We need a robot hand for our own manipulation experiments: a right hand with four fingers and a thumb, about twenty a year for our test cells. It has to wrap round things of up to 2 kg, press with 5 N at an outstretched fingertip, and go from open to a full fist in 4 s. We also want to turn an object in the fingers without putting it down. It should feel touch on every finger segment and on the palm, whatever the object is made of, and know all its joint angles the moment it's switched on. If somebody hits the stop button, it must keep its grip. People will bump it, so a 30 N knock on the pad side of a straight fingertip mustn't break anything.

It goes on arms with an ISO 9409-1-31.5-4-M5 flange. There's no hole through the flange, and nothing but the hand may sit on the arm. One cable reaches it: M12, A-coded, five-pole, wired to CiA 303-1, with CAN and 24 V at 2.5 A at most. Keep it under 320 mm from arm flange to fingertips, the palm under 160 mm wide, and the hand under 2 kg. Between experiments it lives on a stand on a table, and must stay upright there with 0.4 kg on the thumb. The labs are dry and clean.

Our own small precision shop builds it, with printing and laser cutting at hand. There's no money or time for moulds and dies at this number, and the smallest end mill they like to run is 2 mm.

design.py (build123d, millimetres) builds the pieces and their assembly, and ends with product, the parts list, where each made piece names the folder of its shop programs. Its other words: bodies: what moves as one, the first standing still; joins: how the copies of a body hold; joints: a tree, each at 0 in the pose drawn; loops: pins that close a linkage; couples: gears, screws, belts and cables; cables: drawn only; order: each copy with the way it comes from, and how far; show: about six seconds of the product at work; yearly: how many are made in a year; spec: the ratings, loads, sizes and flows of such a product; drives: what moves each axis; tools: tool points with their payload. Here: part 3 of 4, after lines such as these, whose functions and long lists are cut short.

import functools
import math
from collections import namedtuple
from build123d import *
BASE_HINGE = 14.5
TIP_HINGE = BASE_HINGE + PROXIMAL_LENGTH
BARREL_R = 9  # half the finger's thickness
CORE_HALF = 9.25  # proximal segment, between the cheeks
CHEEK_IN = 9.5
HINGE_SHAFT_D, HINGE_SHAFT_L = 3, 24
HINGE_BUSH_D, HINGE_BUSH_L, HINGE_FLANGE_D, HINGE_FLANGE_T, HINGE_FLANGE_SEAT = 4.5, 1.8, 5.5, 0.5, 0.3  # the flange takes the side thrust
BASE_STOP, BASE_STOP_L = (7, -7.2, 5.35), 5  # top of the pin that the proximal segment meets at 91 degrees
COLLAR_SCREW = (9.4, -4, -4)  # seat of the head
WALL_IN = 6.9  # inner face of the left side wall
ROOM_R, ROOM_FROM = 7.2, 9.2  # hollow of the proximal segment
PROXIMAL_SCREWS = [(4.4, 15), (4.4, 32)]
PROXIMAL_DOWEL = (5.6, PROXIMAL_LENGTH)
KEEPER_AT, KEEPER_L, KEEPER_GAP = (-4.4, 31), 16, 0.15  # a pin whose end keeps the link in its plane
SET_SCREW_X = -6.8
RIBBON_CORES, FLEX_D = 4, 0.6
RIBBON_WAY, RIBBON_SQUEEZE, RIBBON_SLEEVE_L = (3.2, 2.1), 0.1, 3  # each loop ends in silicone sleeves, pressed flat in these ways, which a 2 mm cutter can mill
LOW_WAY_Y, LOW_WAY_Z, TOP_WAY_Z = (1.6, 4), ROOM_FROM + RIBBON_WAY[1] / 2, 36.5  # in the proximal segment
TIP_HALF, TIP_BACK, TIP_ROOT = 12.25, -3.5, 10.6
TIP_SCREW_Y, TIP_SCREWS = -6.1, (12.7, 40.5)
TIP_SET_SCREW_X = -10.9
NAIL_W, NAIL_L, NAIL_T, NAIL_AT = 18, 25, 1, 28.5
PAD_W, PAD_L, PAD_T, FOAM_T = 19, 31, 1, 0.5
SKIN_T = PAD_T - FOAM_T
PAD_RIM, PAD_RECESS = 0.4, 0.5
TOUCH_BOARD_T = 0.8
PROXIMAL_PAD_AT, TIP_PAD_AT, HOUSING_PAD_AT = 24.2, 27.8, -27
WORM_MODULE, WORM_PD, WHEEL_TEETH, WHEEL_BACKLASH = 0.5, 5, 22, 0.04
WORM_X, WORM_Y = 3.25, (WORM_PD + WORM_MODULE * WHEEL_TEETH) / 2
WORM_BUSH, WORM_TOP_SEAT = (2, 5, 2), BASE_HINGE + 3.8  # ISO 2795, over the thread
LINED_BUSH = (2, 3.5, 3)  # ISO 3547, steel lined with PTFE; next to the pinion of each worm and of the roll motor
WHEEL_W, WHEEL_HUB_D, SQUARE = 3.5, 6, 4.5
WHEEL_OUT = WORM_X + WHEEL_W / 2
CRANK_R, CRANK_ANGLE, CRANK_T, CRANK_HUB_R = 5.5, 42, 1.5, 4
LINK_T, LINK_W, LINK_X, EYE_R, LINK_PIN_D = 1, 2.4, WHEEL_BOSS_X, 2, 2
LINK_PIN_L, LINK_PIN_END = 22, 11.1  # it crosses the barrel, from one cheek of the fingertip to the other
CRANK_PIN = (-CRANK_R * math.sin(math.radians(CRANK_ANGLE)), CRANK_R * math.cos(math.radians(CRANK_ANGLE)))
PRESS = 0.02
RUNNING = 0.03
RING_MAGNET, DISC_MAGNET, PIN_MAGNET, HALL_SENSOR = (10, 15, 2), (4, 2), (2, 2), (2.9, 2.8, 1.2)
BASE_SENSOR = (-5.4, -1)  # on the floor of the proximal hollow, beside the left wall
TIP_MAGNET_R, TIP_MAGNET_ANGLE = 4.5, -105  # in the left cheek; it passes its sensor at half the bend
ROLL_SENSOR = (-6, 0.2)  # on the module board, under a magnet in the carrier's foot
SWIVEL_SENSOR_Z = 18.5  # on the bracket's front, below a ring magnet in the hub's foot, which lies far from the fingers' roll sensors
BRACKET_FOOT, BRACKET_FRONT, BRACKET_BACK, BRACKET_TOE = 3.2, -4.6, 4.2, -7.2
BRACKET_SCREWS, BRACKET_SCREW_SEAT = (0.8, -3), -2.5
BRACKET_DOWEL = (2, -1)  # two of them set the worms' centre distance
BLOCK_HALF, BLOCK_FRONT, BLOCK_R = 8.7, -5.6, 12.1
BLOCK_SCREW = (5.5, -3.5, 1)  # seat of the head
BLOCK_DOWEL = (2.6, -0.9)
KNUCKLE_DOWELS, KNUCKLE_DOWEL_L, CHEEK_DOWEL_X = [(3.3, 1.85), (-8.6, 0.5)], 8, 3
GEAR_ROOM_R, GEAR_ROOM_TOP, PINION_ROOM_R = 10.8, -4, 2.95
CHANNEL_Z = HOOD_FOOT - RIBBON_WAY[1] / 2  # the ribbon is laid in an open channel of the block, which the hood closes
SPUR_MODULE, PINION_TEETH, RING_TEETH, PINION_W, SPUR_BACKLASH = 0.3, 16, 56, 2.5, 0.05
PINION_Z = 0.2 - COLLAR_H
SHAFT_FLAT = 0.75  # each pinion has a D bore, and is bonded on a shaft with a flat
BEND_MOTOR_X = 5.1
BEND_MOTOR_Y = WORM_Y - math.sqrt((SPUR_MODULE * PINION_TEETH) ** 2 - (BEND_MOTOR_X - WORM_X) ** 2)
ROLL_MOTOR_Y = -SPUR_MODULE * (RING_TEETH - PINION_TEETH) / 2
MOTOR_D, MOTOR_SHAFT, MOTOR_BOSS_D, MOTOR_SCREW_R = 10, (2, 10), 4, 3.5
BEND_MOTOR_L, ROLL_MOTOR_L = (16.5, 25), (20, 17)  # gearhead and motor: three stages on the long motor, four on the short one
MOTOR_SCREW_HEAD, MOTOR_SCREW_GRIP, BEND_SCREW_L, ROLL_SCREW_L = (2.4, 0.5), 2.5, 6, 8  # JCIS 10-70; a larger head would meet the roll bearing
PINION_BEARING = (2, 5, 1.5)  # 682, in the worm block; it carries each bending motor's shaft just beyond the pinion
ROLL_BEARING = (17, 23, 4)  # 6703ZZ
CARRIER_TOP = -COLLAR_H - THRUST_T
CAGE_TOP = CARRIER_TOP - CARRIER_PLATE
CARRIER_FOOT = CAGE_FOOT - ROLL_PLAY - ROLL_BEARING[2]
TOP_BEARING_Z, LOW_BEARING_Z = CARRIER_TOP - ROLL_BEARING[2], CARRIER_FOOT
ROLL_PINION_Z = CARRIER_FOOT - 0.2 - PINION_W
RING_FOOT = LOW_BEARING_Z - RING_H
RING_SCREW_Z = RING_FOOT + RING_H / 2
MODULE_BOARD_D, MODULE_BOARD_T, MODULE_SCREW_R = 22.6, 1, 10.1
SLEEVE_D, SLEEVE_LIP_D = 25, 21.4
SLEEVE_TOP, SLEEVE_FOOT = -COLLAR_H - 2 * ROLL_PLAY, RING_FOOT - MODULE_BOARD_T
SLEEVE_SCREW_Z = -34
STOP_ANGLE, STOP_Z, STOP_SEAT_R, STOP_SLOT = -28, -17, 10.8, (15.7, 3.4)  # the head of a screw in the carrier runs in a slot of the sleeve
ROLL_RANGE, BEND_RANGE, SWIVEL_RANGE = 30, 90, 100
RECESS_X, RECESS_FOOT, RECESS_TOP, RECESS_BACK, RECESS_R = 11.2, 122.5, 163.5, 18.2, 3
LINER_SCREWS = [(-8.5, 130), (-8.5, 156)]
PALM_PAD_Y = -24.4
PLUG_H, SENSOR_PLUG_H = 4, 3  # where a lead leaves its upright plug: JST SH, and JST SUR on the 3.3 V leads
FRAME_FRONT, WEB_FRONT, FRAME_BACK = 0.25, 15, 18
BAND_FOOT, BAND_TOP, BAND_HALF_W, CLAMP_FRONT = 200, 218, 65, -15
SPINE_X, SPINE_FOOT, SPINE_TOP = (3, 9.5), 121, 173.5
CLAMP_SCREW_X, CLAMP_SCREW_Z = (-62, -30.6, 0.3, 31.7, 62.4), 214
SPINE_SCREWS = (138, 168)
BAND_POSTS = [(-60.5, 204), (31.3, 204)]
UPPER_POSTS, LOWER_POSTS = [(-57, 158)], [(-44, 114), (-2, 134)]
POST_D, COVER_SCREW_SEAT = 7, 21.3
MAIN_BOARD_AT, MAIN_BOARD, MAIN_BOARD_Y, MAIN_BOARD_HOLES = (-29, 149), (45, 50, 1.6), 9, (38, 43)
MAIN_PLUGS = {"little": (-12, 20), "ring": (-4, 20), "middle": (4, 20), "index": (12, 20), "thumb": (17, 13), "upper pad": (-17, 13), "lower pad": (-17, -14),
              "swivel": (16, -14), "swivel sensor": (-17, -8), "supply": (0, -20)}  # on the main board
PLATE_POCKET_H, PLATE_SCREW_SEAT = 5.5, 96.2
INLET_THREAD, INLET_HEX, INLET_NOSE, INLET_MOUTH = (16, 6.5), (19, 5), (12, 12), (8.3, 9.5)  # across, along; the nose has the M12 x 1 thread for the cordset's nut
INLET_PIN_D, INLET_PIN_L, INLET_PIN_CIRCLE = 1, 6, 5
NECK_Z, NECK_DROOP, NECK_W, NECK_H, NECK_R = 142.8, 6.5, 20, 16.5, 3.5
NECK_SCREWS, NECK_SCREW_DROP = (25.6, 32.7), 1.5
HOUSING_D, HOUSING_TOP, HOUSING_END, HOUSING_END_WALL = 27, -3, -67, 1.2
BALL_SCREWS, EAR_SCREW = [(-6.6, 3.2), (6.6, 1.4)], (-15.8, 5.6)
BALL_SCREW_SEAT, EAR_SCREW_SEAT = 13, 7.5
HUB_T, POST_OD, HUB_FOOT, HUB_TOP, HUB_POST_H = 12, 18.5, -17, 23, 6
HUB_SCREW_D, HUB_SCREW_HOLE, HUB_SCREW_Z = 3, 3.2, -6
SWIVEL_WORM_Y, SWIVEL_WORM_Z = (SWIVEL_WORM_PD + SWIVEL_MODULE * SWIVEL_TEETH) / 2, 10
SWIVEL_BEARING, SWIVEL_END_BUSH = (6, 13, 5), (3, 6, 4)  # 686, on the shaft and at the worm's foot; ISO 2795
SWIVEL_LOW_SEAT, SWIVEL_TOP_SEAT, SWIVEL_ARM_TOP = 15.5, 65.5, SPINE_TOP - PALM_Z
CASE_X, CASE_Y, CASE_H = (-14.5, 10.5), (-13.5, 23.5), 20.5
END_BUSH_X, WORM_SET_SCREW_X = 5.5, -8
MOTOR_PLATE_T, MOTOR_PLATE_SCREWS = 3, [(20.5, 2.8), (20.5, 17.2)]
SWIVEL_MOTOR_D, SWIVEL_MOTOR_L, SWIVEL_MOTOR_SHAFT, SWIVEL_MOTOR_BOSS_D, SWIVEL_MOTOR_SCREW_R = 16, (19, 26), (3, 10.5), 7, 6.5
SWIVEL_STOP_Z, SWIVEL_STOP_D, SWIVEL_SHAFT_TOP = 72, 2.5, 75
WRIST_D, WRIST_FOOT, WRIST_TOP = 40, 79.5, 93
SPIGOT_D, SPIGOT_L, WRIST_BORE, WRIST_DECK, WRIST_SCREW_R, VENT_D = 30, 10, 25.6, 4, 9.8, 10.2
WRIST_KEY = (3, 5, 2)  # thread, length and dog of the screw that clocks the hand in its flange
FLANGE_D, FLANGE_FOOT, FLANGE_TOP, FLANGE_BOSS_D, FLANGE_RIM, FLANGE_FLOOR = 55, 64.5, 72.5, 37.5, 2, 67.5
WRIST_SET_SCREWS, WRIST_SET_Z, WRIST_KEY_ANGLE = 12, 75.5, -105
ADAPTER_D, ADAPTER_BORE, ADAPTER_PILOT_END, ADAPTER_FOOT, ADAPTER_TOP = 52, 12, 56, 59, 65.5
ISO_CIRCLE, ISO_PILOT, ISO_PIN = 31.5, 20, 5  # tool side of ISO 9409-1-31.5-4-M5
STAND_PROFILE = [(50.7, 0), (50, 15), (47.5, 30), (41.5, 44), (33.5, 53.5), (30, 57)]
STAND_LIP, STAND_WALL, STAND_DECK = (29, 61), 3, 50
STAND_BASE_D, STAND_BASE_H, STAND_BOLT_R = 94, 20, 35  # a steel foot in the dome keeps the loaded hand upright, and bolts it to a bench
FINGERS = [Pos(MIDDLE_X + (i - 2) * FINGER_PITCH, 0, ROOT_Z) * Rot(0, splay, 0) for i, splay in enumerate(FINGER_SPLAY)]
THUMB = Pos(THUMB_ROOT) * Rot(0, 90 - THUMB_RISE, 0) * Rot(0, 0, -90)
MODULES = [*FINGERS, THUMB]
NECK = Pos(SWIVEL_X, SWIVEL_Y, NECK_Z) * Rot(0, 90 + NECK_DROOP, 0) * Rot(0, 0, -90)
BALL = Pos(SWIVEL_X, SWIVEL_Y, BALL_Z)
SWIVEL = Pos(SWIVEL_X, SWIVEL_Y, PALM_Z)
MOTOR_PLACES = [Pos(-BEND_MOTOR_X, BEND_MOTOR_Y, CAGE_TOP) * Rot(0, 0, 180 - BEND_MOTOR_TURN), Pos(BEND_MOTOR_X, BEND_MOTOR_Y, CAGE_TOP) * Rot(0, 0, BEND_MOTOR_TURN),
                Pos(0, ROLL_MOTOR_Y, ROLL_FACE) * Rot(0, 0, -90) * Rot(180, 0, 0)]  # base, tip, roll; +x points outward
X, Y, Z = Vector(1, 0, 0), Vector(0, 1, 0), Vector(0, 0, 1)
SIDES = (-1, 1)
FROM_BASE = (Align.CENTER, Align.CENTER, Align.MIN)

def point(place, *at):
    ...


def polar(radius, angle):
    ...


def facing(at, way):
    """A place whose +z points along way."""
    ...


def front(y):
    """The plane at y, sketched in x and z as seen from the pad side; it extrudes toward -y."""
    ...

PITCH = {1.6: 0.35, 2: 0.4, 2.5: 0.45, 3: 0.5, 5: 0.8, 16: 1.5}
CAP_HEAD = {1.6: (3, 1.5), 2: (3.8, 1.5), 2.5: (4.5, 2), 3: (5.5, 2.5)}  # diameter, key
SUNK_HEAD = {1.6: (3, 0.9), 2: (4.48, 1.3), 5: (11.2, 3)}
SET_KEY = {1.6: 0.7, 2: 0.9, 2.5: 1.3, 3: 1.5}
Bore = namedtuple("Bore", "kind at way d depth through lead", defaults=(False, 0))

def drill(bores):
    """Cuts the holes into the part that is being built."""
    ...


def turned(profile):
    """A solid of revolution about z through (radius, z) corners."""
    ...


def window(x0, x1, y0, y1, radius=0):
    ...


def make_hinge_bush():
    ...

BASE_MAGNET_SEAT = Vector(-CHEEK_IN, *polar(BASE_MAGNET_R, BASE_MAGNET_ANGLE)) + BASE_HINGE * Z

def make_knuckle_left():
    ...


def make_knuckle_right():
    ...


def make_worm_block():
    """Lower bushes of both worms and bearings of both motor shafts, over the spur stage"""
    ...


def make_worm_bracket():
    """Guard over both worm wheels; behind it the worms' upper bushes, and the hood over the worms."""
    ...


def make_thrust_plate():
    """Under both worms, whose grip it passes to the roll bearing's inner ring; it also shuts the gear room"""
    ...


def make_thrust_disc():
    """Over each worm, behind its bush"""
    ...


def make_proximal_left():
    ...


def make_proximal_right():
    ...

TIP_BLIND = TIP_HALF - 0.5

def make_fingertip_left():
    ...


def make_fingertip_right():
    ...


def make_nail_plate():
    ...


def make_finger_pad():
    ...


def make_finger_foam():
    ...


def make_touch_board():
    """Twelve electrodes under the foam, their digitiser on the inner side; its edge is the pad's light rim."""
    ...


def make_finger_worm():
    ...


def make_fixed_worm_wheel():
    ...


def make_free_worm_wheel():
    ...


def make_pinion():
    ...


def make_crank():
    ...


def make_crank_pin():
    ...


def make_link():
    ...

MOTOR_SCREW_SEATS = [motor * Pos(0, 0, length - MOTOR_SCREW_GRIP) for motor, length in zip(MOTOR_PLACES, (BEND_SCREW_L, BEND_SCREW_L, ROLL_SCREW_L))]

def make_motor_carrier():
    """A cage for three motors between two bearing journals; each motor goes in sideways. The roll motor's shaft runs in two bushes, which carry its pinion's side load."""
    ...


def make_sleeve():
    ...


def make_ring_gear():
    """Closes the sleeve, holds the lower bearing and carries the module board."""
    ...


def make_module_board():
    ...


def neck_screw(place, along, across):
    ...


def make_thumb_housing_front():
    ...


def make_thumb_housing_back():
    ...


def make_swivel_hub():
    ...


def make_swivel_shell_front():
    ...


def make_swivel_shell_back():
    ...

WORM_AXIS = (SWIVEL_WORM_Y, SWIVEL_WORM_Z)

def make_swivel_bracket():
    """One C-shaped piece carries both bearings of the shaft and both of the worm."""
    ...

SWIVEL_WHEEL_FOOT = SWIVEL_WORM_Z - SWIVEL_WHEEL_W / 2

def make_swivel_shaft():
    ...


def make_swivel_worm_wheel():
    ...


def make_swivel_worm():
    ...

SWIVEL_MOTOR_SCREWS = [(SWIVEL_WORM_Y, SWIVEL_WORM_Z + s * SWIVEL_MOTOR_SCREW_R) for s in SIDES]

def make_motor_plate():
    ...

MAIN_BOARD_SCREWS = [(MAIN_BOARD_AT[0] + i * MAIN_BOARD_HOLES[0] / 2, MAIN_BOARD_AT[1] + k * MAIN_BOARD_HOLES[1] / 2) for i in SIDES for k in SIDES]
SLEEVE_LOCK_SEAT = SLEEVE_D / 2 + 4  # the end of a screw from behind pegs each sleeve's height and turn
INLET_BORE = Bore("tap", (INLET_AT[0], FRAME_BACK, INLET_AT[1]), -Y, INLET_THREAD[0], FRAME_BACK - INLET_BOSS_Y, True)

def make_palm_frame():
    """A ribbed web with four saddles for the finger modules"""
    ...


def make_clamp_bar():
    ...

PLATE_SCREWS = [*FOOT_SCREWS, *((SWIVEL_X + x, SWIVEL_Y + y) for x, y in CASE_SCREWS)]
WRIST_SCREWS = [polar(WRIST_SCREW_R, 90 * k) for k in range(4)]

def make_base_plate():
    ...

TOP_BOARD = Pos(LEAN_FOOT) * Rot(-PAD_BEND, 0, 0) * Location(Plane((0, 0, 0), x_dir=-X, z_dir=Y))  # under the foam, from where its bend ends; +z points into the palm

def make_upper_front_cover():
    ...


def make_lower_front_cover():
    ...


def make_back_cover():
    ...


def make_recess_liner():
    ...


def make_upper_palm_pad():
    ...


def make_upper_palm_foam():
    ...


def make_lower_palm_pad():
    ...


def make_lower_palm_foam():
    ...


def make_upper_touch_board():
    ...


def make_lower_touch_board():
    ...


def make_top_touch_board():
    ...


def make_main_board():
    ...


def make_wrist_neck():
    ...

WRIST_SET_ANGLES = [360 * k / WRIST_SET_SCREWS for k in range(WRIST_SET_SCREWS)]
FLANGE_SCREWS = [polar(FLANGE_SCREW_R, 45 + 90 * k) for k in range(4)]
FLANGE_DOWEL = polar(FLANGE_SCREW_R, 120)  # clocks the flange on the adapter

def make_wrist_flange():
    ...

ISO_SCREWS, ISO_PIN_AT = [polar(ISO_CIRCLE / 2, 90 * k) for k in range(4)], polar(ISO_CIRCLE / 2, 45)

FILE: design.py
ADAPTER_BORES = [*(Bore("drill", (x, y, ADAPTER_TOP), -Z, 5.5, ADAPTER_TOP - ADAPTER_FOOT, True) for x, y in ISO_SCREWS),
                 *(Bore("sink", (x, y, ADAPTER_TOP), -Z, SUNK_HEAD[5][0], 0.2) for x, y in ISO_SCREWS),
                 *(Bore("tap", (x, y, ADAPTER_TOP), -Z, 3, ADAPTER_TOP - ADAPTER_FOOT, True) for x, y in FLANGE_SCREWS),
                 Bore("ream", (*FLANGE_DOWEL, ADAPTER_TOP), -Z, 3 - PRESS, ADAPTER_TOP - ADAPTER_FOOT, True, 0.3),
                 Bore("ream", (*ISO_PIN_AT, ADAPTER_TOP), -Z, ISO_PIN, ADAPTER_TOP - ADAPTER_FOOT, True, 0.3)]


def adapter_profile():
    r, pilot, foot, bore = (ADAPTER_D - RUNNING) / 2, (ISO_PILOT - PRESS) / 2, ADAPTER_PILOT_END, ADAPTER_BORE / 2
    return [(bore, foot), (pilot - 0.5, foot), (pilot, foot + 0.5), (pilot, ADAPTER_FOOT), (r - 0.3, ADAPTER_FOOT), (r, ADAPTER_FOOT + 0.3), (r, ADAPTER_TOP - 0.3), (r - 0.3, ADAPTER_TOP), (bore, ADAPTER_TOP)]


def make_arm_adapter():
    with BuildPart() as adapter:
        add(turned(adapter_profile()))
        drill(ADAPTER_BORES)
    return adapter.part


def make_stand():
    """A hollow dome whose top repeats an arm's flange."""
    lip_r, lip_z = STAND_LIP
    inner = [(r - STAND_WALL, z) for r, z in STAND_PROFILE[:3]] + [(STAND_PROFILE[3][0] - STAND_WALL - 0.3, STAND_PROFILE[3][1] - 1), (32.5, STAND_DECK)]
    with BuildPart() as stand:
        with BuildSketch(Plane.XZ):
            with BuildLine():
                dome = Spline(*STAND_PROFILE)
                RadiusArc(dome @ 1, (lip_r, lip_z - 1), 4.5)
                RadiusArc((lip_r, lip_z - 1), (lip_r - 1, lip_z), -1)
                Polyline((lip_r - 1, lip_z), (ADAPTER_D / 2 + 0.3, lip_z), (ADAPTER_D / 2 + 0.3, ADAPTER_FOOT), (ISO_PILOT / 2 + 0.2, ADAPTER_FOOT), (ISO_PILOT / 2 + 0.2, STAND_DECK), inner[-1])
                Spline(*inner)
                Line(inner[0], dome @ 0)
            make_face()
        revolve(axis=Axis.Z)
        add(turned([(STAND_BASE_D / 2, 0), (STAND_BASE_D / 2 + 1.5, 0), (STAND_BASE_D / 2 + 1.5, STAND_BASE_H), (STAND_BASE_D / 2, STAND_BASE_H)]))  # seat of the steel foot
        drill([Bore("flat", (0, 0, 0), Z, STAND_BASE_D + 0.4, STAND_BASE_H, lead=0.5),
               *(Bore("flat", (x, y, ADAPTER_FOOT), -Z, 6.1, 10) for x, y in ISO_SCREWS), Bore("flat", (*ISO_PIN_AT, ADAPTER_FOOT), -Z, ISO_PIN + 0.5, 5)])
    return stand.part


STAND_BASE_BORES = [Bore("tap", (*polar(STAND_BOLT_R, 45 + 90 * k), 0), Z, 5, 12, lead=0.3) for k in range(4)]


def make_stand_base():
    with BuildPart() as base:
        Cylinder(STAND_BASE_D / 2, STAND_BASE_H, align=FROM_BASE)
        drill(STAND_BASE_BORES)
    return base.part


# ---------------------------------------------------------------- bought parts
def hex_socket(key, top, depth):
    with BuildPart() as socket:
        with BuildSketch(Plane.XY.offset(top)):
            RegularPolygon(key / 2, 6, major_radius=False)
        extrude(amount=-depth)
    return socket.part


def shank(d, length):
    return [(0, -length), (0.38 * d, -length), (d / 2, 0.12 * d - length)]


def make_cap_screw(d, length):
    head, key = CAP_HEAD[d]
    with BuildPart() as screw:
        add(turned([*shank(d, length), (d / 2, 0), (head / 2, 0), (head / 2, 0.9 * d), (head / 2 - 0.08 * d, d), (0, d)]))
        add(hex_socket(key, d, 0.55 * d), mode=Mode.SUBTRACT)
    return screw.part


def make_sunk_screw(d, length):
    head, key = SUNK_HEAD[d]
    with BuildPart() as screw:
        add(turned([*shank(d, length), (d / 2, (d - head) / 2), (head / 2, 0), (0, 0)]))
        add(hex_socket(key, 0, 0.44 * d), mode=Mode.SUBTRACT)
    return screw.part


def make_motor_screw(length):
    """Small pan head with a cross recess."""
    head, height = MOTOR_SCREW_HEAD
    with BuildPart() as screw:
        add(turned([*shank(1.6, length), (0.8, 0), (head / 2, 0), (head / 2, height - 0.15), (head / 2 - 0.15, height), (0, height)]))
        with BuildSketch(Plane.XY.offset(height)):
            for angle in (0, 90):
                Rectangle(1.4, 0.3, rotation=angle)
        extrude(amount=-0.4, mode=Mode.SUBTRACT)
    return screw.part


def make_set_screw(d, length):
    with BuildPart() as screw:
        add(turned([*shank(d, length), (d / 2, 0), (0, 0)]))
        add(hex_socket(SET_KEY[d], 0, 0.5 * d), mode=Mode.SUBTRACT)
    return screw.part


def make_dog_screw(d, length, dog):
    with BuildPart() as screw:
        add(turned([(0, -length), (dog / 2, -length), (dog / 2, d / 2 - length), (d / 2, d - dog / 2 - length), (d / 2, 0), (0, 0)]))
        add(hex_socket(SET_KEY[d], 0, 0.5 * d), mode=Mode.SUBTRACT)
    return screw.part


def make_dowel(d, length):
    return turned([(0, 0), (0.4 * d, 0), (d / 2, 0.1 * d), (d / 2, length - 0.1 * d), (0.4 * d, length), (0, length)])


def make_hardened_pin(d, length):
    """ISO 8734, with its lead on z = 0."""
    with BuildPart() as pin:
        add(turned([(0, 0), (0.45 * d, 0), (d / 2, 0.175 * d), (d / 2, length), (0, length)]))
        fillet(pin.faces().sort_by(Axis.Z)[-1].edges(), 0.08 * d)
    return pin.part


def make_ring(inner, outer, z0, z1):
    return turned([(inner / 2, z0), (outer / 2, z0), (outer / 2, z1), (inner / 2, z1)])


def make_bush(bore, outside, length):
    return make_ring(bore, outside, 0, length)


def make_ribbon_sleeve():
    """A silicone tube, pressed flat round the ribbon."""
    with BuildPart() as sleeve:
        with BuildSketch():
            SlotOverall(*(side + RIBBON_SQUEEZE for side in RIBBON_WAY))
            SlotOverall(RIBBON_CORES * FLEX_D, FLEX_D, mode=Mode.SUBTRACT)
        extrude(amount=RIBBON_SLEEVE_L)
    return sleeve.part


def bearing_ring(seat, race, width):
    edge = math.copysign(0.12, race - seat)
    return turned([(seat / 2 + edge, 0), (race / 2, 0), (race / 2, width), (seat / 2 + edge, width), (seat / 2, width - abs(edge)), (seat / 2, abs(edge))])


def make_inner_ring(bore, outside, width):
    return bearing_ring(bore, bore + 0.32 * (outside - bore), width)


def make_outer_ring(bore, outside, width):
    return bearing_ring(outside, bore + 0.42 * (outside - bore), width)


def motor_case(d, lengths, shaft, boss, screw_r):
    """Gearhead and motor behind the face at z = 0."""
    step, length = lengths[0], sum(lengths)
    with BuildPart() as case:
        add(turned([(0, -length), (d / 2 - 0.2, -length), (d / 2 - 0.2, 4 - length), (d / 2 - 0.05, 4 - length), (d / 2 - 0.05, -step), (d / 2, -step), (d / 2, 0),
                    (boss / 2, 0), (boss / 2, 0.8), (shaft[0] / 2 + 0.03, 0.8), (shaft[0] / 2 + 0.03, -4.05), (0, -4.05)]))
        drill([Bore("flat", (0, s * screw_r, 0), -Z, 1.6, 3) for s in SIDES])
    return case.part


def motor_shaft(d, end, flat, flat_length):
    """With a flat on +x."""
    with BuildPart() as shaft:
        add(turned([(0, -4), (d / 2, -4), (d / 2, end - 0.2), (d / 2 - 0.2, end), (0, end)]))
        extrude(Pos(0, 0, end) * window(flat, d, -d, d), -flat_length, mode=Mode.SUBTRACT)
    return shaft.part


def make_finger_motor():
    return motor_case(MOTOR_D, BEND_MOTOR_L, MOTOR_SHAFT, MOTOR_BOSS_D, MOTOR_SCREW_R)


def make_finger_motor_shaft():
    return motor_shaft(*MOTOR_SHAFT, SHAFT_FLAT, MOTOR_SHAFT[1] + CAGE_TOP - PINION_Z)


def make_roll_motor():
    return motor_case(MOTOR_D, ROLL_MOTOR_L, MOTOR_SHAFT, MOTOR_BOSS_D, MOTOR_SCREW_R)


def make_roll_motor_shaft():
    return motor_shaft(*MOTOR_SHAFT, SHAFT_FLAT, PINION_W)


def make_swivel_motor():
    return motor_case(SWIVEL_MOTOR_D, SWIVEL_MOTOR_L, SWIVEL_MOTOR_SHAFT, SWIVEL_MOTOR_BOSS_D, SWIVEL_MOTOR_SCREW_R)


def make_swivel_motor_shaft():
    return motor_shaft(*SWIVEL_MOTOR_SHAFT, SWIVEL_MOTOR_SHAFT[0] / 2 - 0.5, 4)


def make_inlet_plug():
    """Its hexagon seats on z = 0."""
    end = INLET_HEX[1] + INLET_NOSE[1]
    with BuildPart() as plug:
        with BuildSketch():
            RegularPolygon(INLET_HEX[0] / 2, 6, major_radius=False)
        extrude(amount=INLET_HEX[1])
        for d, length in ((INLET_THREAD[0], -INLET_THREAD[1]), (INLET_NOSE[0], end)):
            with BuildSketch():
                Circle(d / 2)
            extrude(amount=length)
        with BuildSketch(Plane.XY.offset(end)):
            Circle(INLET_MOUTH[0] / 2)
            with Locations((0, INLET_MOUTH[0] / 2)):  # key of the coding
                Circle(0.7, mode=Mode.SUBTRACT)
        extrude(amount=-INLET_MOUTH[1], mode=Mode.SUBTRACT)
        with BuildSketch(Plane.XY.offset(end - INLET_MOUTH[1])):
            with Locations((0, 0), *(polar(INLET_PIN_CIRCLE / 2, 45 + 90 * k) for k in range(4))):
                Circle(INLET_PIN_D / 2)
        extrude(amount=INLET_PIN_L)
    return plug.part


def make_hall_sensor():
    """SOT-23-6 on its tab of the ribbon."""
    with BuildPart() as sensor:
        Box(*HALL_SENSOR, align=FROM_BASE)
    return sensor.part


# ---------------------------------------------------------------- places in a finger module
HERE = Pos(0, 0, 0)
PROXIMAL, TIP = Pos(0, 0, BASE_HINGE), Pos(0, 0, TIP_HINGE)
ON_HINGE = Location(Plane.YZ)  # z along the hinge, x toward the worm
MESH = [math.degrees(math.atan2(WORM_Y - BEND_MOTOR_Y, s * (WORM_X - BEND_MOTOR_X))) for s in SIDES]
WORM_TURNS = [-90 - WHEEL_TEETH * turn for turn in (0, CRANK_ANGLE)]
WORM_PLACES = [Pos(s * WORM_X, WORM_Y, BASE_HINGE) * Rot(0, 0, turn) for s, turn in zip(SIDES, WORM_TURNS)]
BEND_SHAFTS = [Pos(s * BEND_MOTOR_X, BEND_MOTOR_Y, CAGE_TOP) * Rot(0, 0, 2 * mesh + 180 / PINION_TEETH - turn) for s, mesh, turn in zip(SIDES, MESH, WORM_TURNS)]
PINION_PLACES = [*(shaft * Pos(0, 0, PINION_Z - CAGE_TOP) for shaft in BEND_SHAFTS), Pos(0, ROLL_MOTOR_Y, ROLL_PINION_Z) * Rot(0, 0, -90),
                 *(worm * Pos(0, 0, PINION_Z - BASE_HINGE) for worm in WORM_PLACES)]
ROLL_BEARINGS = [Pos(0, 0, z) for z in (TOP_BEARING_Z, LOW_BEARING_Z)]
WORM_BUSHES = [Pos(s * WORM_X, WORM_Y, WORM_TOP_SEAT) for s in SIDES]
LINED_BUSHES = [*(Pos(s * WORM_X, WORM_Y, GEAR_ROOM_TOP) for s in SIDES), *(Pos(0, ROLL_MOTOR_Y, CARRIER_FOOT + k * LINED_BUSH[2]) for k in range(2))]
PINION_BEARINGS = [Pos(s * BEND_MOTOR_X, BEND_MOTOR_Y, GEAR_ROOM_TOP) for s in SIDES]
SLEEVE_MOUTHS = [(BLOCK_R + 0.2, CHANNEL_Z), (LOW_WAY_Y[1] + 0.3, BASE_HINGE + LOW_WAY_Z), (BARREL_R + 0.5, BASE_HINGE + TOP_WAY_Z)]  # y, z
HINGE_BUSHES = [facing((s * x, 0, z), way * s * X) * Pos(0, 0, HINGE_FLANGE_SEAT - HINGE_FLANGE_T) for x, z, way in ((CHEEK_IN, BASE_HINGE, 1), (CORE_HALF, TIP_HINGE, -1)) for s in SIDES]
PIN_MAGNETS = [Pos(*ROLL_SENSOR, CARRIER_FOOT), TIP * facing((-CHEEK_IN, *polar(TIP_MAGNET_R, TIP_MAGNET_ANGLE)), -X)]
HINGE_SENSORS = [PROXIMAL * Pos(*BASE_SENSOR, ROOM_FROM), TIP * facing((-WALL_IN, *polar(TIP_MAGNET_R, TIP_MAGNET_ANGLE + BEND_RANGE / 2)), X)]
STOP_WAY = Vector(*polar(1, STOP_ANGLE))


def on_pad_side(y, z):
    return Location(Plane((0, y, z), x_dir=-X, z_dir=Y))


def in_modules(piece, *places):
    return [module * place * piece for module in MODULES for place in places or [HERE]]


TOUCH_PLACES = [*(module * segment * on_pad_side(PAD_RECESS - BARREL_R - TOUCH_BOARD_T, z) for module in MODULES for segment, z in ((PROXIMAL, PROXIMAL_PAD_AT), (TIP, TIP_PAD_AT))),
                THUMB * on_pad_side(-HOUSING_D / 2 - TOUCH_BOARD_T, HOUSING_PAD_AT)]
PALM_BOARDS = on_pad_side(PALM_PAD_Y + PAD_T, 0)
MAIN_BOARD_PLACE = Location(front(MAIN_BOARD_Y)) * Pos(MAIN_BOARD_AT)
SWIVEL_WORM = SWIVEL * Location(Plane((0, *WORM_AXIS), x_dir=-Y, z_dir=X))
SWIVEL_MOTOR = SWIVEL_WORM * Pos(0, 0, CASE_X[0] - MOTOR_PLATE_T)
SWIVEL_BEARINGS = [SWIVEL * Pos(0, 0, z) for z in (SWIVEL_LOW_SEAT, SWIVEL_TOP_SEAT)]
INLET = facing(INLET_BORE.at, Y)
SWIVEL_SENSOR = SWIVEL * Location(front(CASE_Y[0])) * Pos(0, SWIVEL_SENSOR_Z)

if __name__ == "__main__":
    cap, sunk, grub, dowel, hard_pin = (functools.cache(make) for make in (make_cap_screw, make_sunk_screw, make_set_screw, make_dowel, make_hardened_pin))
    touch_board, finger_foam, finger_pad, cover_insert, stand_insert = make_touch_board(), make_finger_foam(), make_finger_pad(), make_ring(2.5, 3.5, -4, 0), make_ring(5, 6, -7, 0)
    swivel_inner, swivel_outer = make_inner_ring(*SWIVEL_BEARING), make_outer_ring(*SWIVEL_BEARING)
    assembly = Compound(children=[
        HERE * make_stand(),  # Stand-1
        *[Pos(x, y, ADAPTER_FOOT) * stand_insert for x, y in ISO_SCREWS],  # Stand insert
        HERE * make_stand_base(),  # Stand base-1
        HERE * make_arm_adapter(),  # Arm adapter-1
        Pos(*ISO_PIN_AT, ADAPTER_FOOT - 4) * dowel(ISO_PIN, 10),  # Adapter dowel-1
        *[Pos(x, y, ADAPTER_TOP - 0.2) * sunk(5, 12) for x, y in ISO_SCREWS],  # Adapter screw
        Pos(*FLANGE_DOWEL, FLANGE_FLOOR - 8) * dowel(3, 8),  # Flange dowel-1
        HERE * make_wrist_flange(),  # Wrist flange-1
        *[Pos(x, y, FLANGE_FLOOR) * cap(3, 8) for x, y in FLANGE_SCREWS],  # Flange screw
        HERE * make_wrist_neck(),  # Wrist neck-1
        *[facing((*polar((SPIGOT_D - RUNNING) / 2 + 3, a), WRIST_SET_Z), polar(1, a)) * grub(2.5, 3) for a in WRIST_SET_ANGLES],  # Wrist set screw
        facing((*polar(FLANGE_BOSS_D / 2 - 0.25, WRIST_KEY_ANGLE), WRIST_SET_Z), polar(1, WRIST_KEY_ANGLE)) * make_dog_screw(*WRIST_KEY),  # Wrist key screw-1
        *[facing((x, y, WRIST_TOP - WRIST_DECK), -Z) * cap(3, 10) for x, y in WRIST_SCREWS],  # Wrist screw
        HERE * make_base_plate(),  # Base plate-1
        *[facing((x, y, PLATE_SCREW_SEAT), -Z) * cap(3, 10) for x, y in PLATE_SCREWS],  # Base screw
        HERE * make_palm_frame(),  # Palm frame-1
        INLET * make_inlet_plug(),  # Inlet plug-1
        *[facing((sum(SPINE_X) / 2, FRAME_BACK, z), Y) * cap(3, 25) for z in SPINE_SCREWS],  # Spine screw
        HERE * make_clamp_bar(),  # Clamp bar-1
        *[facing((x, CLAMP_FRONT, CLAMP_SCREW_Z), -Y) * cap(2.5, 20) for x in CLAMP_SCREW_X],  # Clamp screw
        *[finger * facing((0, SLEEVE_LOCK_SEAT, SLEEVE_SCREW_Z), Y) * cap(1.6, 5) for finger in FINGERS],  # Sleeve screw
        MAIN_BOARD_PLACE * make_main_board(),  # Main board-1
        *[facing((x, MAIN_BOARD_Y - MAIN_BOARD[2], z), -Y) * cap(2, 6) for x, z in MAIN_BOARD_SCREWS],  # Main board screw
        HERE * make_upper_front_cover(),  # Upper front cover-1
        HERE * make_lower_front_cover(),  # Lower front cover-1
        HERE * make_back_cover(),  # Back cover-1
        *[facing((x, y, z), Y) * cover_insert for posts, y in ((BAND_POSTS, CLAMP_FRONT), (UPPER_POSTS, FRAME_FRONT), (LOWER_POSTS, WEB_FRONT)) for x, z in posts],  # Cover insert
        *[facing((x, COVER_SCREW_SEAT, z), Y) * cap(2.5, 40) for x, z in BAND_POSTS],  # Long cover screw
        *[facing((x, COVER_SCREW_SEAT, z), Y) * cap(2.5, 25) for x, z in UPPER_POSTS],  # Rib cover screw
        *[facing((x, COVER_SCREW_SEAT, z), Y) * cap(2.5, 10) for x, z in LOWER_POSTS],  # Cover screw
        PALM_BOARDS * make_upper_touch_board(),  # Upper touch board-1
        PALM_BOARDS * make_lower_touch_board(),  # Lower touch board-1
        TOP_BOARD * make_top_touch_board(),  # Top touch board-1
        HERE * make_upper_palm_foam(),  # Upper palm foam-1
        HERE * make_upper_palm_pad(),  # Upper palm pad-1
        Location(front(PALM_PAD_Y + PAD_T)) * make_lower_palm_foam(),  # Lower palm foam-1
        Location(front(PALM_PAD_Y + SKIN_T)) * make_lower_palm_pad(),  # Lower palm pad-1
        HERE * make_recess_liner(),  # Recess liner-1
        *[facing((RECESS_X, y, z), X) * sunk(2, 8) for y, z in LINER_SCREWS],  # Liner screw
        SWIVEL * make_swivel_bracket(),  # Swivel bracket-1
        SWIVEL * Location(Plane.YZ.offset(CASE_X[0] - MOTOR_PLATE_T)) * make_motor_plate(),  # Motor plate-1
        *[SWIVEL * facing((CASE_X[0] - MOTOR_PLATE_T, y, z), -X) * cap(2, 8) for y, z in MOTOR_PLATE_SCREWS],  # Motor plate screw
        SWIVEL_MOTOR * make_swivel_motor(),  # Swivel motor-1
        SWIVEL_MOTOR * make_swivel_motor_shaft(),  # Swivel motor shaft-1
        *[SWIVEL * facing((CASE_X[0] - 0.15, y, z), X) * sunk(1.6, 5) for y, z in SWIVEL_MOTOR_SCREWS],  # Swivel motor screw
        SWIVEL_WORM * make_swivel_worm(),  # Swivel worm-1
        SWIVEL_WORM * facing((SWIVEL_MOTOR_SHAFT[0] / 2 + 2, 0, WORM_SET_SCREW_X), X) * grub(2, 2.5),  # Worm set screw-1
        SWIVEL_WORM * Pos(0, 0, CASE_X[0]) * make_inner_ring(*SWIVEL_BEARING),  # Worm foot bearing inner-1
        SWIVEL_WORM * Pos(0, 0, CASE_X[0]) * make_outer_ring(*SWIVEL_BEARING),  # Worm foot bearing outer-1
        SWIVEL_WORM * Pos(0, 0, END_BUSH_X) * make_bush(*SWIVEL_END_BUSH),  # Worm end bush-1
        *[place * swivel_inner for place in SWIVEL_BEARINGS],  # Swivel bearing inner
        *[place * swivel_outer for place in SWIVEL_BEARINGS],  # Swivel bearing outer
        SWIVEL * make_swivel_shaft(),  # Swivel shaft-1
        SWIVEL * Pos(0, 0, SWIVEL_WORM_Z) * make_swivel_worm_wheel(),  # Swivel worm wheel-1
        SWIVEL * Pos(0, 0, SWIVEL_WHEEL_FOOT - 0.5) * make_ring(2.7, 6, 0, 0.5),  # Wheel washer-1
        SWIVEL * facing((0, 0, SWIVEL_WHEEL_FOOT - 0.5), -Z) * cap(2.5, 6),  # Wheel screw-1
        SWIVEL * facing((-SWIVEL_BEARING[0] / 2, 0, SWIVEL_STOP_Z), X) * hard_pin(SWIVEL_STOP_D, 12),  # Swivel stop pin-1
        BALL * Pos(0, 0, HUB_FOOT) * make_bush(*RING_MAGNET),  # Swivel magnet-1
        SWIVEL_SENSOR * make_hall_sensor(),  # Swivel sensor-1
        BALL * make_swivel_hub(),  # Swivel hub-1
        BALL * facing((0, -HUB_T / 2, HUB_SCREW_Z), -Y) * cap(HUB_SCREW_D, HUB_T),  # Hub screw-1
        BALL * make_swivel_shell_front(),  # Front swivel shell-1
        BALL * make_swivel_shell_back(),  # Back swivel shell-1
        *[BALL * facing((x, s * BALL_SCREW_SEAT, z), s * Y) * cap(1.6, 12) for s in SIDES for x, z in BALL_SCREWS],  # Shell screw
        *[BALL * facing((EAR_SCREW[0], s * EAR_SCREW_SEAT, EAR_SCREW[1]), s * Y) * cap(2, 6) for s in SIDES],  # Ear screw
        THUMB * make_thumb_housing_front(),  # Front thumb housing-1
        THUMB * make_thumb_housing_back(),  # Back thumb housing-1
        *[facing(neck_screw(NECK, along, NECK_W / 2 - 2), -Y) * cap(2, 16) for along in NECK_SCREWS],  # Neck screw
        *[THUMB * facing((s * (HOUSING_D / 2 - 0.1), 0, SLEEVE_SCREW_Z), s * X) * sunk(1.6, 2) for s in SIDES],  # Housing screw
        *in_modules(make_sleeve()),  # Sleeve
        *in_modules(make_ring_gear(), Pos(0, 0, RING_FOOT)),  # Ring gear
        *in_modules(sunk(1.6, 3), *(facing((s * (SLEEVE_D / 2 - 0.15), 0, RING_SCREW_Z), s * X) for s in SIDES)),  # Ring screw
        *in_modules(make_module_board(), Pos(0, 0, SLEEVE_FOOT)),  # Module board
        *in_modules(cap(1.6, 3), *(facing((0, s * MODULE_SCREW_R, SLEEVE_FOOT), -Z) for s in SIDES)),  # Module board screw
        *in_modules(make_inner_ring(*ROLL_BEARING), *ROLL_BEARINGS),  # Roll bearing inner
        *in_modules(make_outer_ring(*ROLL_BEARING), *ROLL_BEARINGS),  # Roll bearing outer
        *in_modules(make_motor_carrier()),  # Motor carrier
        *in_modules(cap(1.6, 2.5), facing(STOP_SEAT_R * STOP_WAY + STOP_Z * Z, STOP_WAY)),  # Roll stop screw
        *in_modules(dowel(*PIN_MAGNET), *PIN_MAGNETS),  # Pin magnet
        *in_modules(make_finger_motor(), *MOTOR_PLACES[:2]),  # Finger motor
        *in_modules(make_finger_motor_shaft(), *BEND_SHAFTS),  # Finger motor shaft
        *in_modules(make_roll_motor(), MOTOR_PLACES[2]),  # Roll motor
        *in_modules(make_roll_motor_shaft(), MOTOR_PLACES[2]),  # Roll motor shaft
        *in_modules(make_ribbon_sleeve(), *(Location(front(y)) * Pos(0, z) for y, z in SLEEVE_MOUTHS)),  # Ribbon sleeve
        *in_modules(make_motor_screw(BEND_SCREW_L), *(seat * Pos(0, s * MOTOR_SCREW_R) for seat in MOTOR_SCREW_SEATS[:2] for s in SIDES)),  # Motor screw
        *in_modules(make_motor_screw(ROLL_SCREW_L), *(MOTOR_SCREW_SEATS[2] * Pos(0, s * MOTOR_SCREW_R) for s in SIDES)),  # Roll motor screw
        *in_modules(make_bush(*LINED_BUSH), *LINED_BUSHES),  # Lined bush
        *in_modules(make_inner_ring(*PINION_BEARING), *PINION_BEARINGS),  # Pinion bearing inner
        *in_modules(make_outer_ring(*PINION_BEARING), *PINION_BEARINGS),  # Pinion bearing outer
        *in_modules(make_thrust_plate(), Pos(0, 0, CARRIER_TOP)),  # Thrust plate
        *in_modules(make_thrust_disc(), *(bush * Pos(0, 0, WORM_BUSH[2]) for bush in WORM_BUSHES)),  # Thrust disc
        *in_modules(make_pinion(), *PINION_PLACES),  # Pinion
        *in_modules(make_worm_block()),  # Worm block
        *in_modules(dowel(2, 6), *(Pos(s * BLOCK_DOWEL[0], BLOCK_DOWEL[1], CARRIER_TOP - 3) for s in SIDES)),  # Block dowel

        *in_modules(cap(1.6, 12), *(Pos(s * BLOCK_SCREW[0], *BLOCK_SCREW[1:]) for s in SIDES)),  # Block screw
        *in_modules(make_finger_worm(), *WORM_PLACES),  # Finger worm
        *in_modules(make_bush(*WORM_BUSH), *WORM_BUSHES),  # Worm bush
        *in_modules(make_worm_bracket()),  # Worm bracket
        *in_modules(dowel(*DISC_MAGNET), facing(BASE_MAGNET_SEAT, -X)),  # Base magnet
        *in_modules(dowel(2, 5), *(Pos(s * BRACKET_DOWEL[0], BRACKET_DOWEL[1], BRACKET_FOOT - 2.5) for s in SIDES)),  # Bracket dowel
        *in_modules(cap(1.6, 10), *(facing((0, y, BRACKET_SCREW_SEAT), -Z) for y in BRACKET_SCREWS)),  # Bracket screw
        *in_modules(make_knuckle_left()),  # Left knuckle
        *in_modules(make_knuckle_right()),  # Right knuckle
        *in_modules(dowel(2, KNUCKLE_DOWEL_L), *(facing((s * CHEEK_DOWEL_X, *KNUCKLE_DOWELS[0]), s * X) for s in SIDES)),  # Cheek dowel
        *in_modules(dowel(2, KNUCKLE_DOWEL_L), facing((-KNUCKLE_DOWEL_L / 2, *KNUCKLE_DOWELS[1]), X)),  # Knuckle dowel
        *in_modules(cap(1.6, 2.5), *(facing((s * COLLAR_SCREW[0], *COLLAR_SCREW[1:]), s * X) for s in SIDES)),  # Collar screw
        *in_modules(dowel(2, BASE_STOP_L), facing(BASE_STOP, -Z)),  # Base stop pin
        *in_modules(make_hinge_bush(), *HINGE_BUSHES),  # Hinge bush
        *in_modules(hard_pin(HINGE_SHAFT_D, HINGE_SHAFT_L), PROXIMAL * facing((HINGE_SHAFT_L / 2, 0, 0), -X)),  # Base shaft
        *in_modules(make_fixed_worm_wheel(), PROXIMAL * Pos(-WORM_X, 0, 0) * ON_HINGE * Rot(180, 0, 0)),  # Fixed worm wheel
        *in_modules(make_free_worm_wheel(), PROXIMAL * Pos(WORM_X, 0, 0) * ON_HINGE * Rot(0, 0, CRANK_ANGLE)),  # Free worm wheel
        *in_modules(make_crank(), PROXIMAL * Pos(WHEEL_OUT, 0, 0) * ON_HINGE * Rot(0, 0, CRANK_ANGLE + 90)),  # Crank
        *in_modules(make_crank_pin(), PROXIMAL * Pos(WHEEL_OUT, *CRANK_PIN) * ON_HINGE),  # Crank pin
        *in_modules(make_link(), PROXIMAL * Pos(LINK_X, *CRANK_PIN) * ON_HINGE * Rot(0, 0, 90)),  # Link
        *in_modules(hard_pin(2, KEEPER_L), PROXIMAL * facing((LINK_X - KEEPER_GAP - KEEPER_L, *KEEPER_AT), X)),  # Link keeper
        *in_modules(make_proximal_left(), PROXIMAL),  # Left proximal shell
        *in_modules(make_proximal_right(), PROXIMAL),  # Right proximal shell
        *in_modules(make_hall_sensor(), *HINGE_SENSORS),  # Hinge sensor
        *in_modules(dowel(2, 8), PROXIMAL * facing((-4, *PROXIMAL_DOWEL), X)),  # Proximal dowel
        *in_modules(cap(2, 10), *(PROXIMAL * facing((-6, y, z), -X) for y, z in PROXIMAL_SCREWS)),  # Proximal screw
        *in_modules(grub(2, 6), PROXIMAL * facing((SET_SCREW_X, (RUNNING - SQUARE) / 2 - 6, 0), -Y)),  # Wheel set screw
        *in_modules(make_fingertip_left(), TIP),  # Left fingertip
        *in_modules(make_fingertip_right(), TIP),  # Right fingertip
        *in_modules(hard_pin(HINGE_SHAFT_D, HINGE_SHAFT_L), TIP * facing((TIP_BLIND - HINGE_SHAFT_L, 0, 0), X)),  # Tip shaft
        *in_modules(hard_pin(LINK_PIN_D, LINK_PIN_L), TIP * facing((LINK_PIN_END - LINK_PIN_L, *CRANK_PIN), X)),  # Link pin
        *in_modules(cap(1.6, 10), *(TIP * facing((-6.5, TIP_SCREW_Y, z), -X) for z in TIP_SCREWS)),  # Tip screw
        *in_modules(grub(1.6, 6), TIP * facing((TIP_SET_SCREW_X, -HINGE_SHAFT_D / 2 - 6, 0), -Y)),  # Tip set screw
        *in_modules(make_nail_plate(), TIP * on_pad_side(TIP_BACK, NAIL_AT)),  # Nail plate
        *[place * touch_board for place in TOUCH_PLACES],  # Touch board
        *[place * Pos(0, 0, -FOAM_T) * finger_foam for place in TOUCH_PLACES],  # Finger foam
        *[place * Pos(0, 0, -PAD_T) * finger_pad for place in TOUCH_PLACES],  # Finger pad
    ])


# ---------------------------------------------------------------- product
def xyz(vector):
    return [round(v, 4) + 0.0 for v in vector]


def numbered(name, count, first=0):
    return [f"{name}-{first + k + 1}" for k in range(count)]


def made(name, material, finish, **more):
    return {name: {"folder": name.lower().replace(" ", "_"), "material": material, "finish": finish, **more}}


def bought(size, *names, **more):
    return {name: {"bought": size, **more} for name in names}


def thread(male, d, start, end, pitch=None):
    return {"male": male, "d": d, "pitch": pitch or PITCH[d], "from": list(start), "to": list(end)}


def bearing(name, size, grams):
    return {key: entry for ring, share in (("inner", 0.3), ("outer", 0.7)) for key, entry in bought(size, f"{name} {ring}", material="bearing steel", finish="steel", grams=round(share * grams, 2)).items()}


def gearmotor(name, size, grams, screw_r):
    holes = [thread(False, 1.6, (0, s * screw_r, 0), (0, s * screw_r, -3)) for s in SIDES]
    return {**bought(size, name, material="steel", finish="steel", grams=grams, threads=holes), **bought(size, f"{name} shaft", material="steel", finish="steel", grams=round(0.1 * screw_r, 2))}


def hardened_pin(name, d, length):
    return bought(f"hardened dowel pin {d} m6 x {length}, steel, ISO 8734", name, material="hardened steel, 60 HRC", finish="ground steel", grams=round(0.0062 * d * d * length, 2))


def sintered_bush(name, bore, outside, length):
    return bought(f"sintered bronze bush {bore} x {outside} x {length}, ISO 2795", name, material="sintered bronze SINT-A50, oil-soaked", finish="bronze", grams=round(0.005 * (outside ** 2 - bore ** 2) * length, 2))


def motor_screw(name, length):
    return bought(f"precision pan head screw M1.6 x {length}, head 2.4, JCIS 10-70", name, material="steel", finish="steel", grams=0.015 * length, threads=[thread(True, 1.6, (0, 0, 0), (0, 0, -length))])


def small_sunk_screw(name, length, finish="steel"):
    return bought(f"countersunk socket screw M1.6 x {length}", name, material="steel", finish=finish, grams=0.02 * length, threads=[thread(True, 1.6, (0, 0, -0.7), (0, 0, -length))])


def put(copies, way=None, travel=20, **more):
    return {"put": [copies] if isinstance(copies, str) else copies, **({"from": xyz(way), "travel": travel} if way else {}), **more}


def hinge(name, on, moves, at, axis, limits=None):
    return {"name": name, "type": "hinge", "on": on, "moves": moves, "at": xyz(at), "axis": xyz(axis), **({"range": limits} if limits else {})}


def couple(follows, drive, ratio, follower, driver):
    return {"follows": follows, "drive": drive, "ratio": ratio, "between": [follower, driver]}


def cable(d, finish, *points):
    return {"d": d, "finish": finish, "through": [[body, xyz(at), xyz(Vector(way).normalized())] for body, at, way in points]}


def main_plug(name, out=1, height=PLUG_H):
    """Where a cable ends on the main board or, further out, where it starts to turn toward it."""
    return "palm", point(MAIN_BOARD_PLACE, *MAIN_PLUGS[name], MAIN_BOARD[2] + height * out), Y


AMBER, PAD_LAYERS = "#b8742a plastic", ("Touch board", "Finger foam", "Finger pad")
PER_MODULE = {"Ring screw": 2, "Module board screw": 2, "Roll bearing": 2, "Pin magnet": 2, "Finger motor": 2, "Finger motor shaft": 2, "Ribbon sleeve": 3, "Motor screw": 4, "Roll motor screw": 2,
              "Lined bush": 4, "Pinion bearing": 2, "Thrust disc": 2, "Pinion": 5, "Block dowel": 2, "Block screw": 2, "Finger worm": 2, "Worm bush": 2, "Bracket dowel": 2, "Bracket screw": 2,
              "Cheek dowel": 2, "Collar screw": 2, "Hinge bush": 4, "Hinge sensor": 2, "Proximal screw": 2, "Tip screw": 2, "Touch board": 2, "Finger foam": 2, "Finger pad": 2}
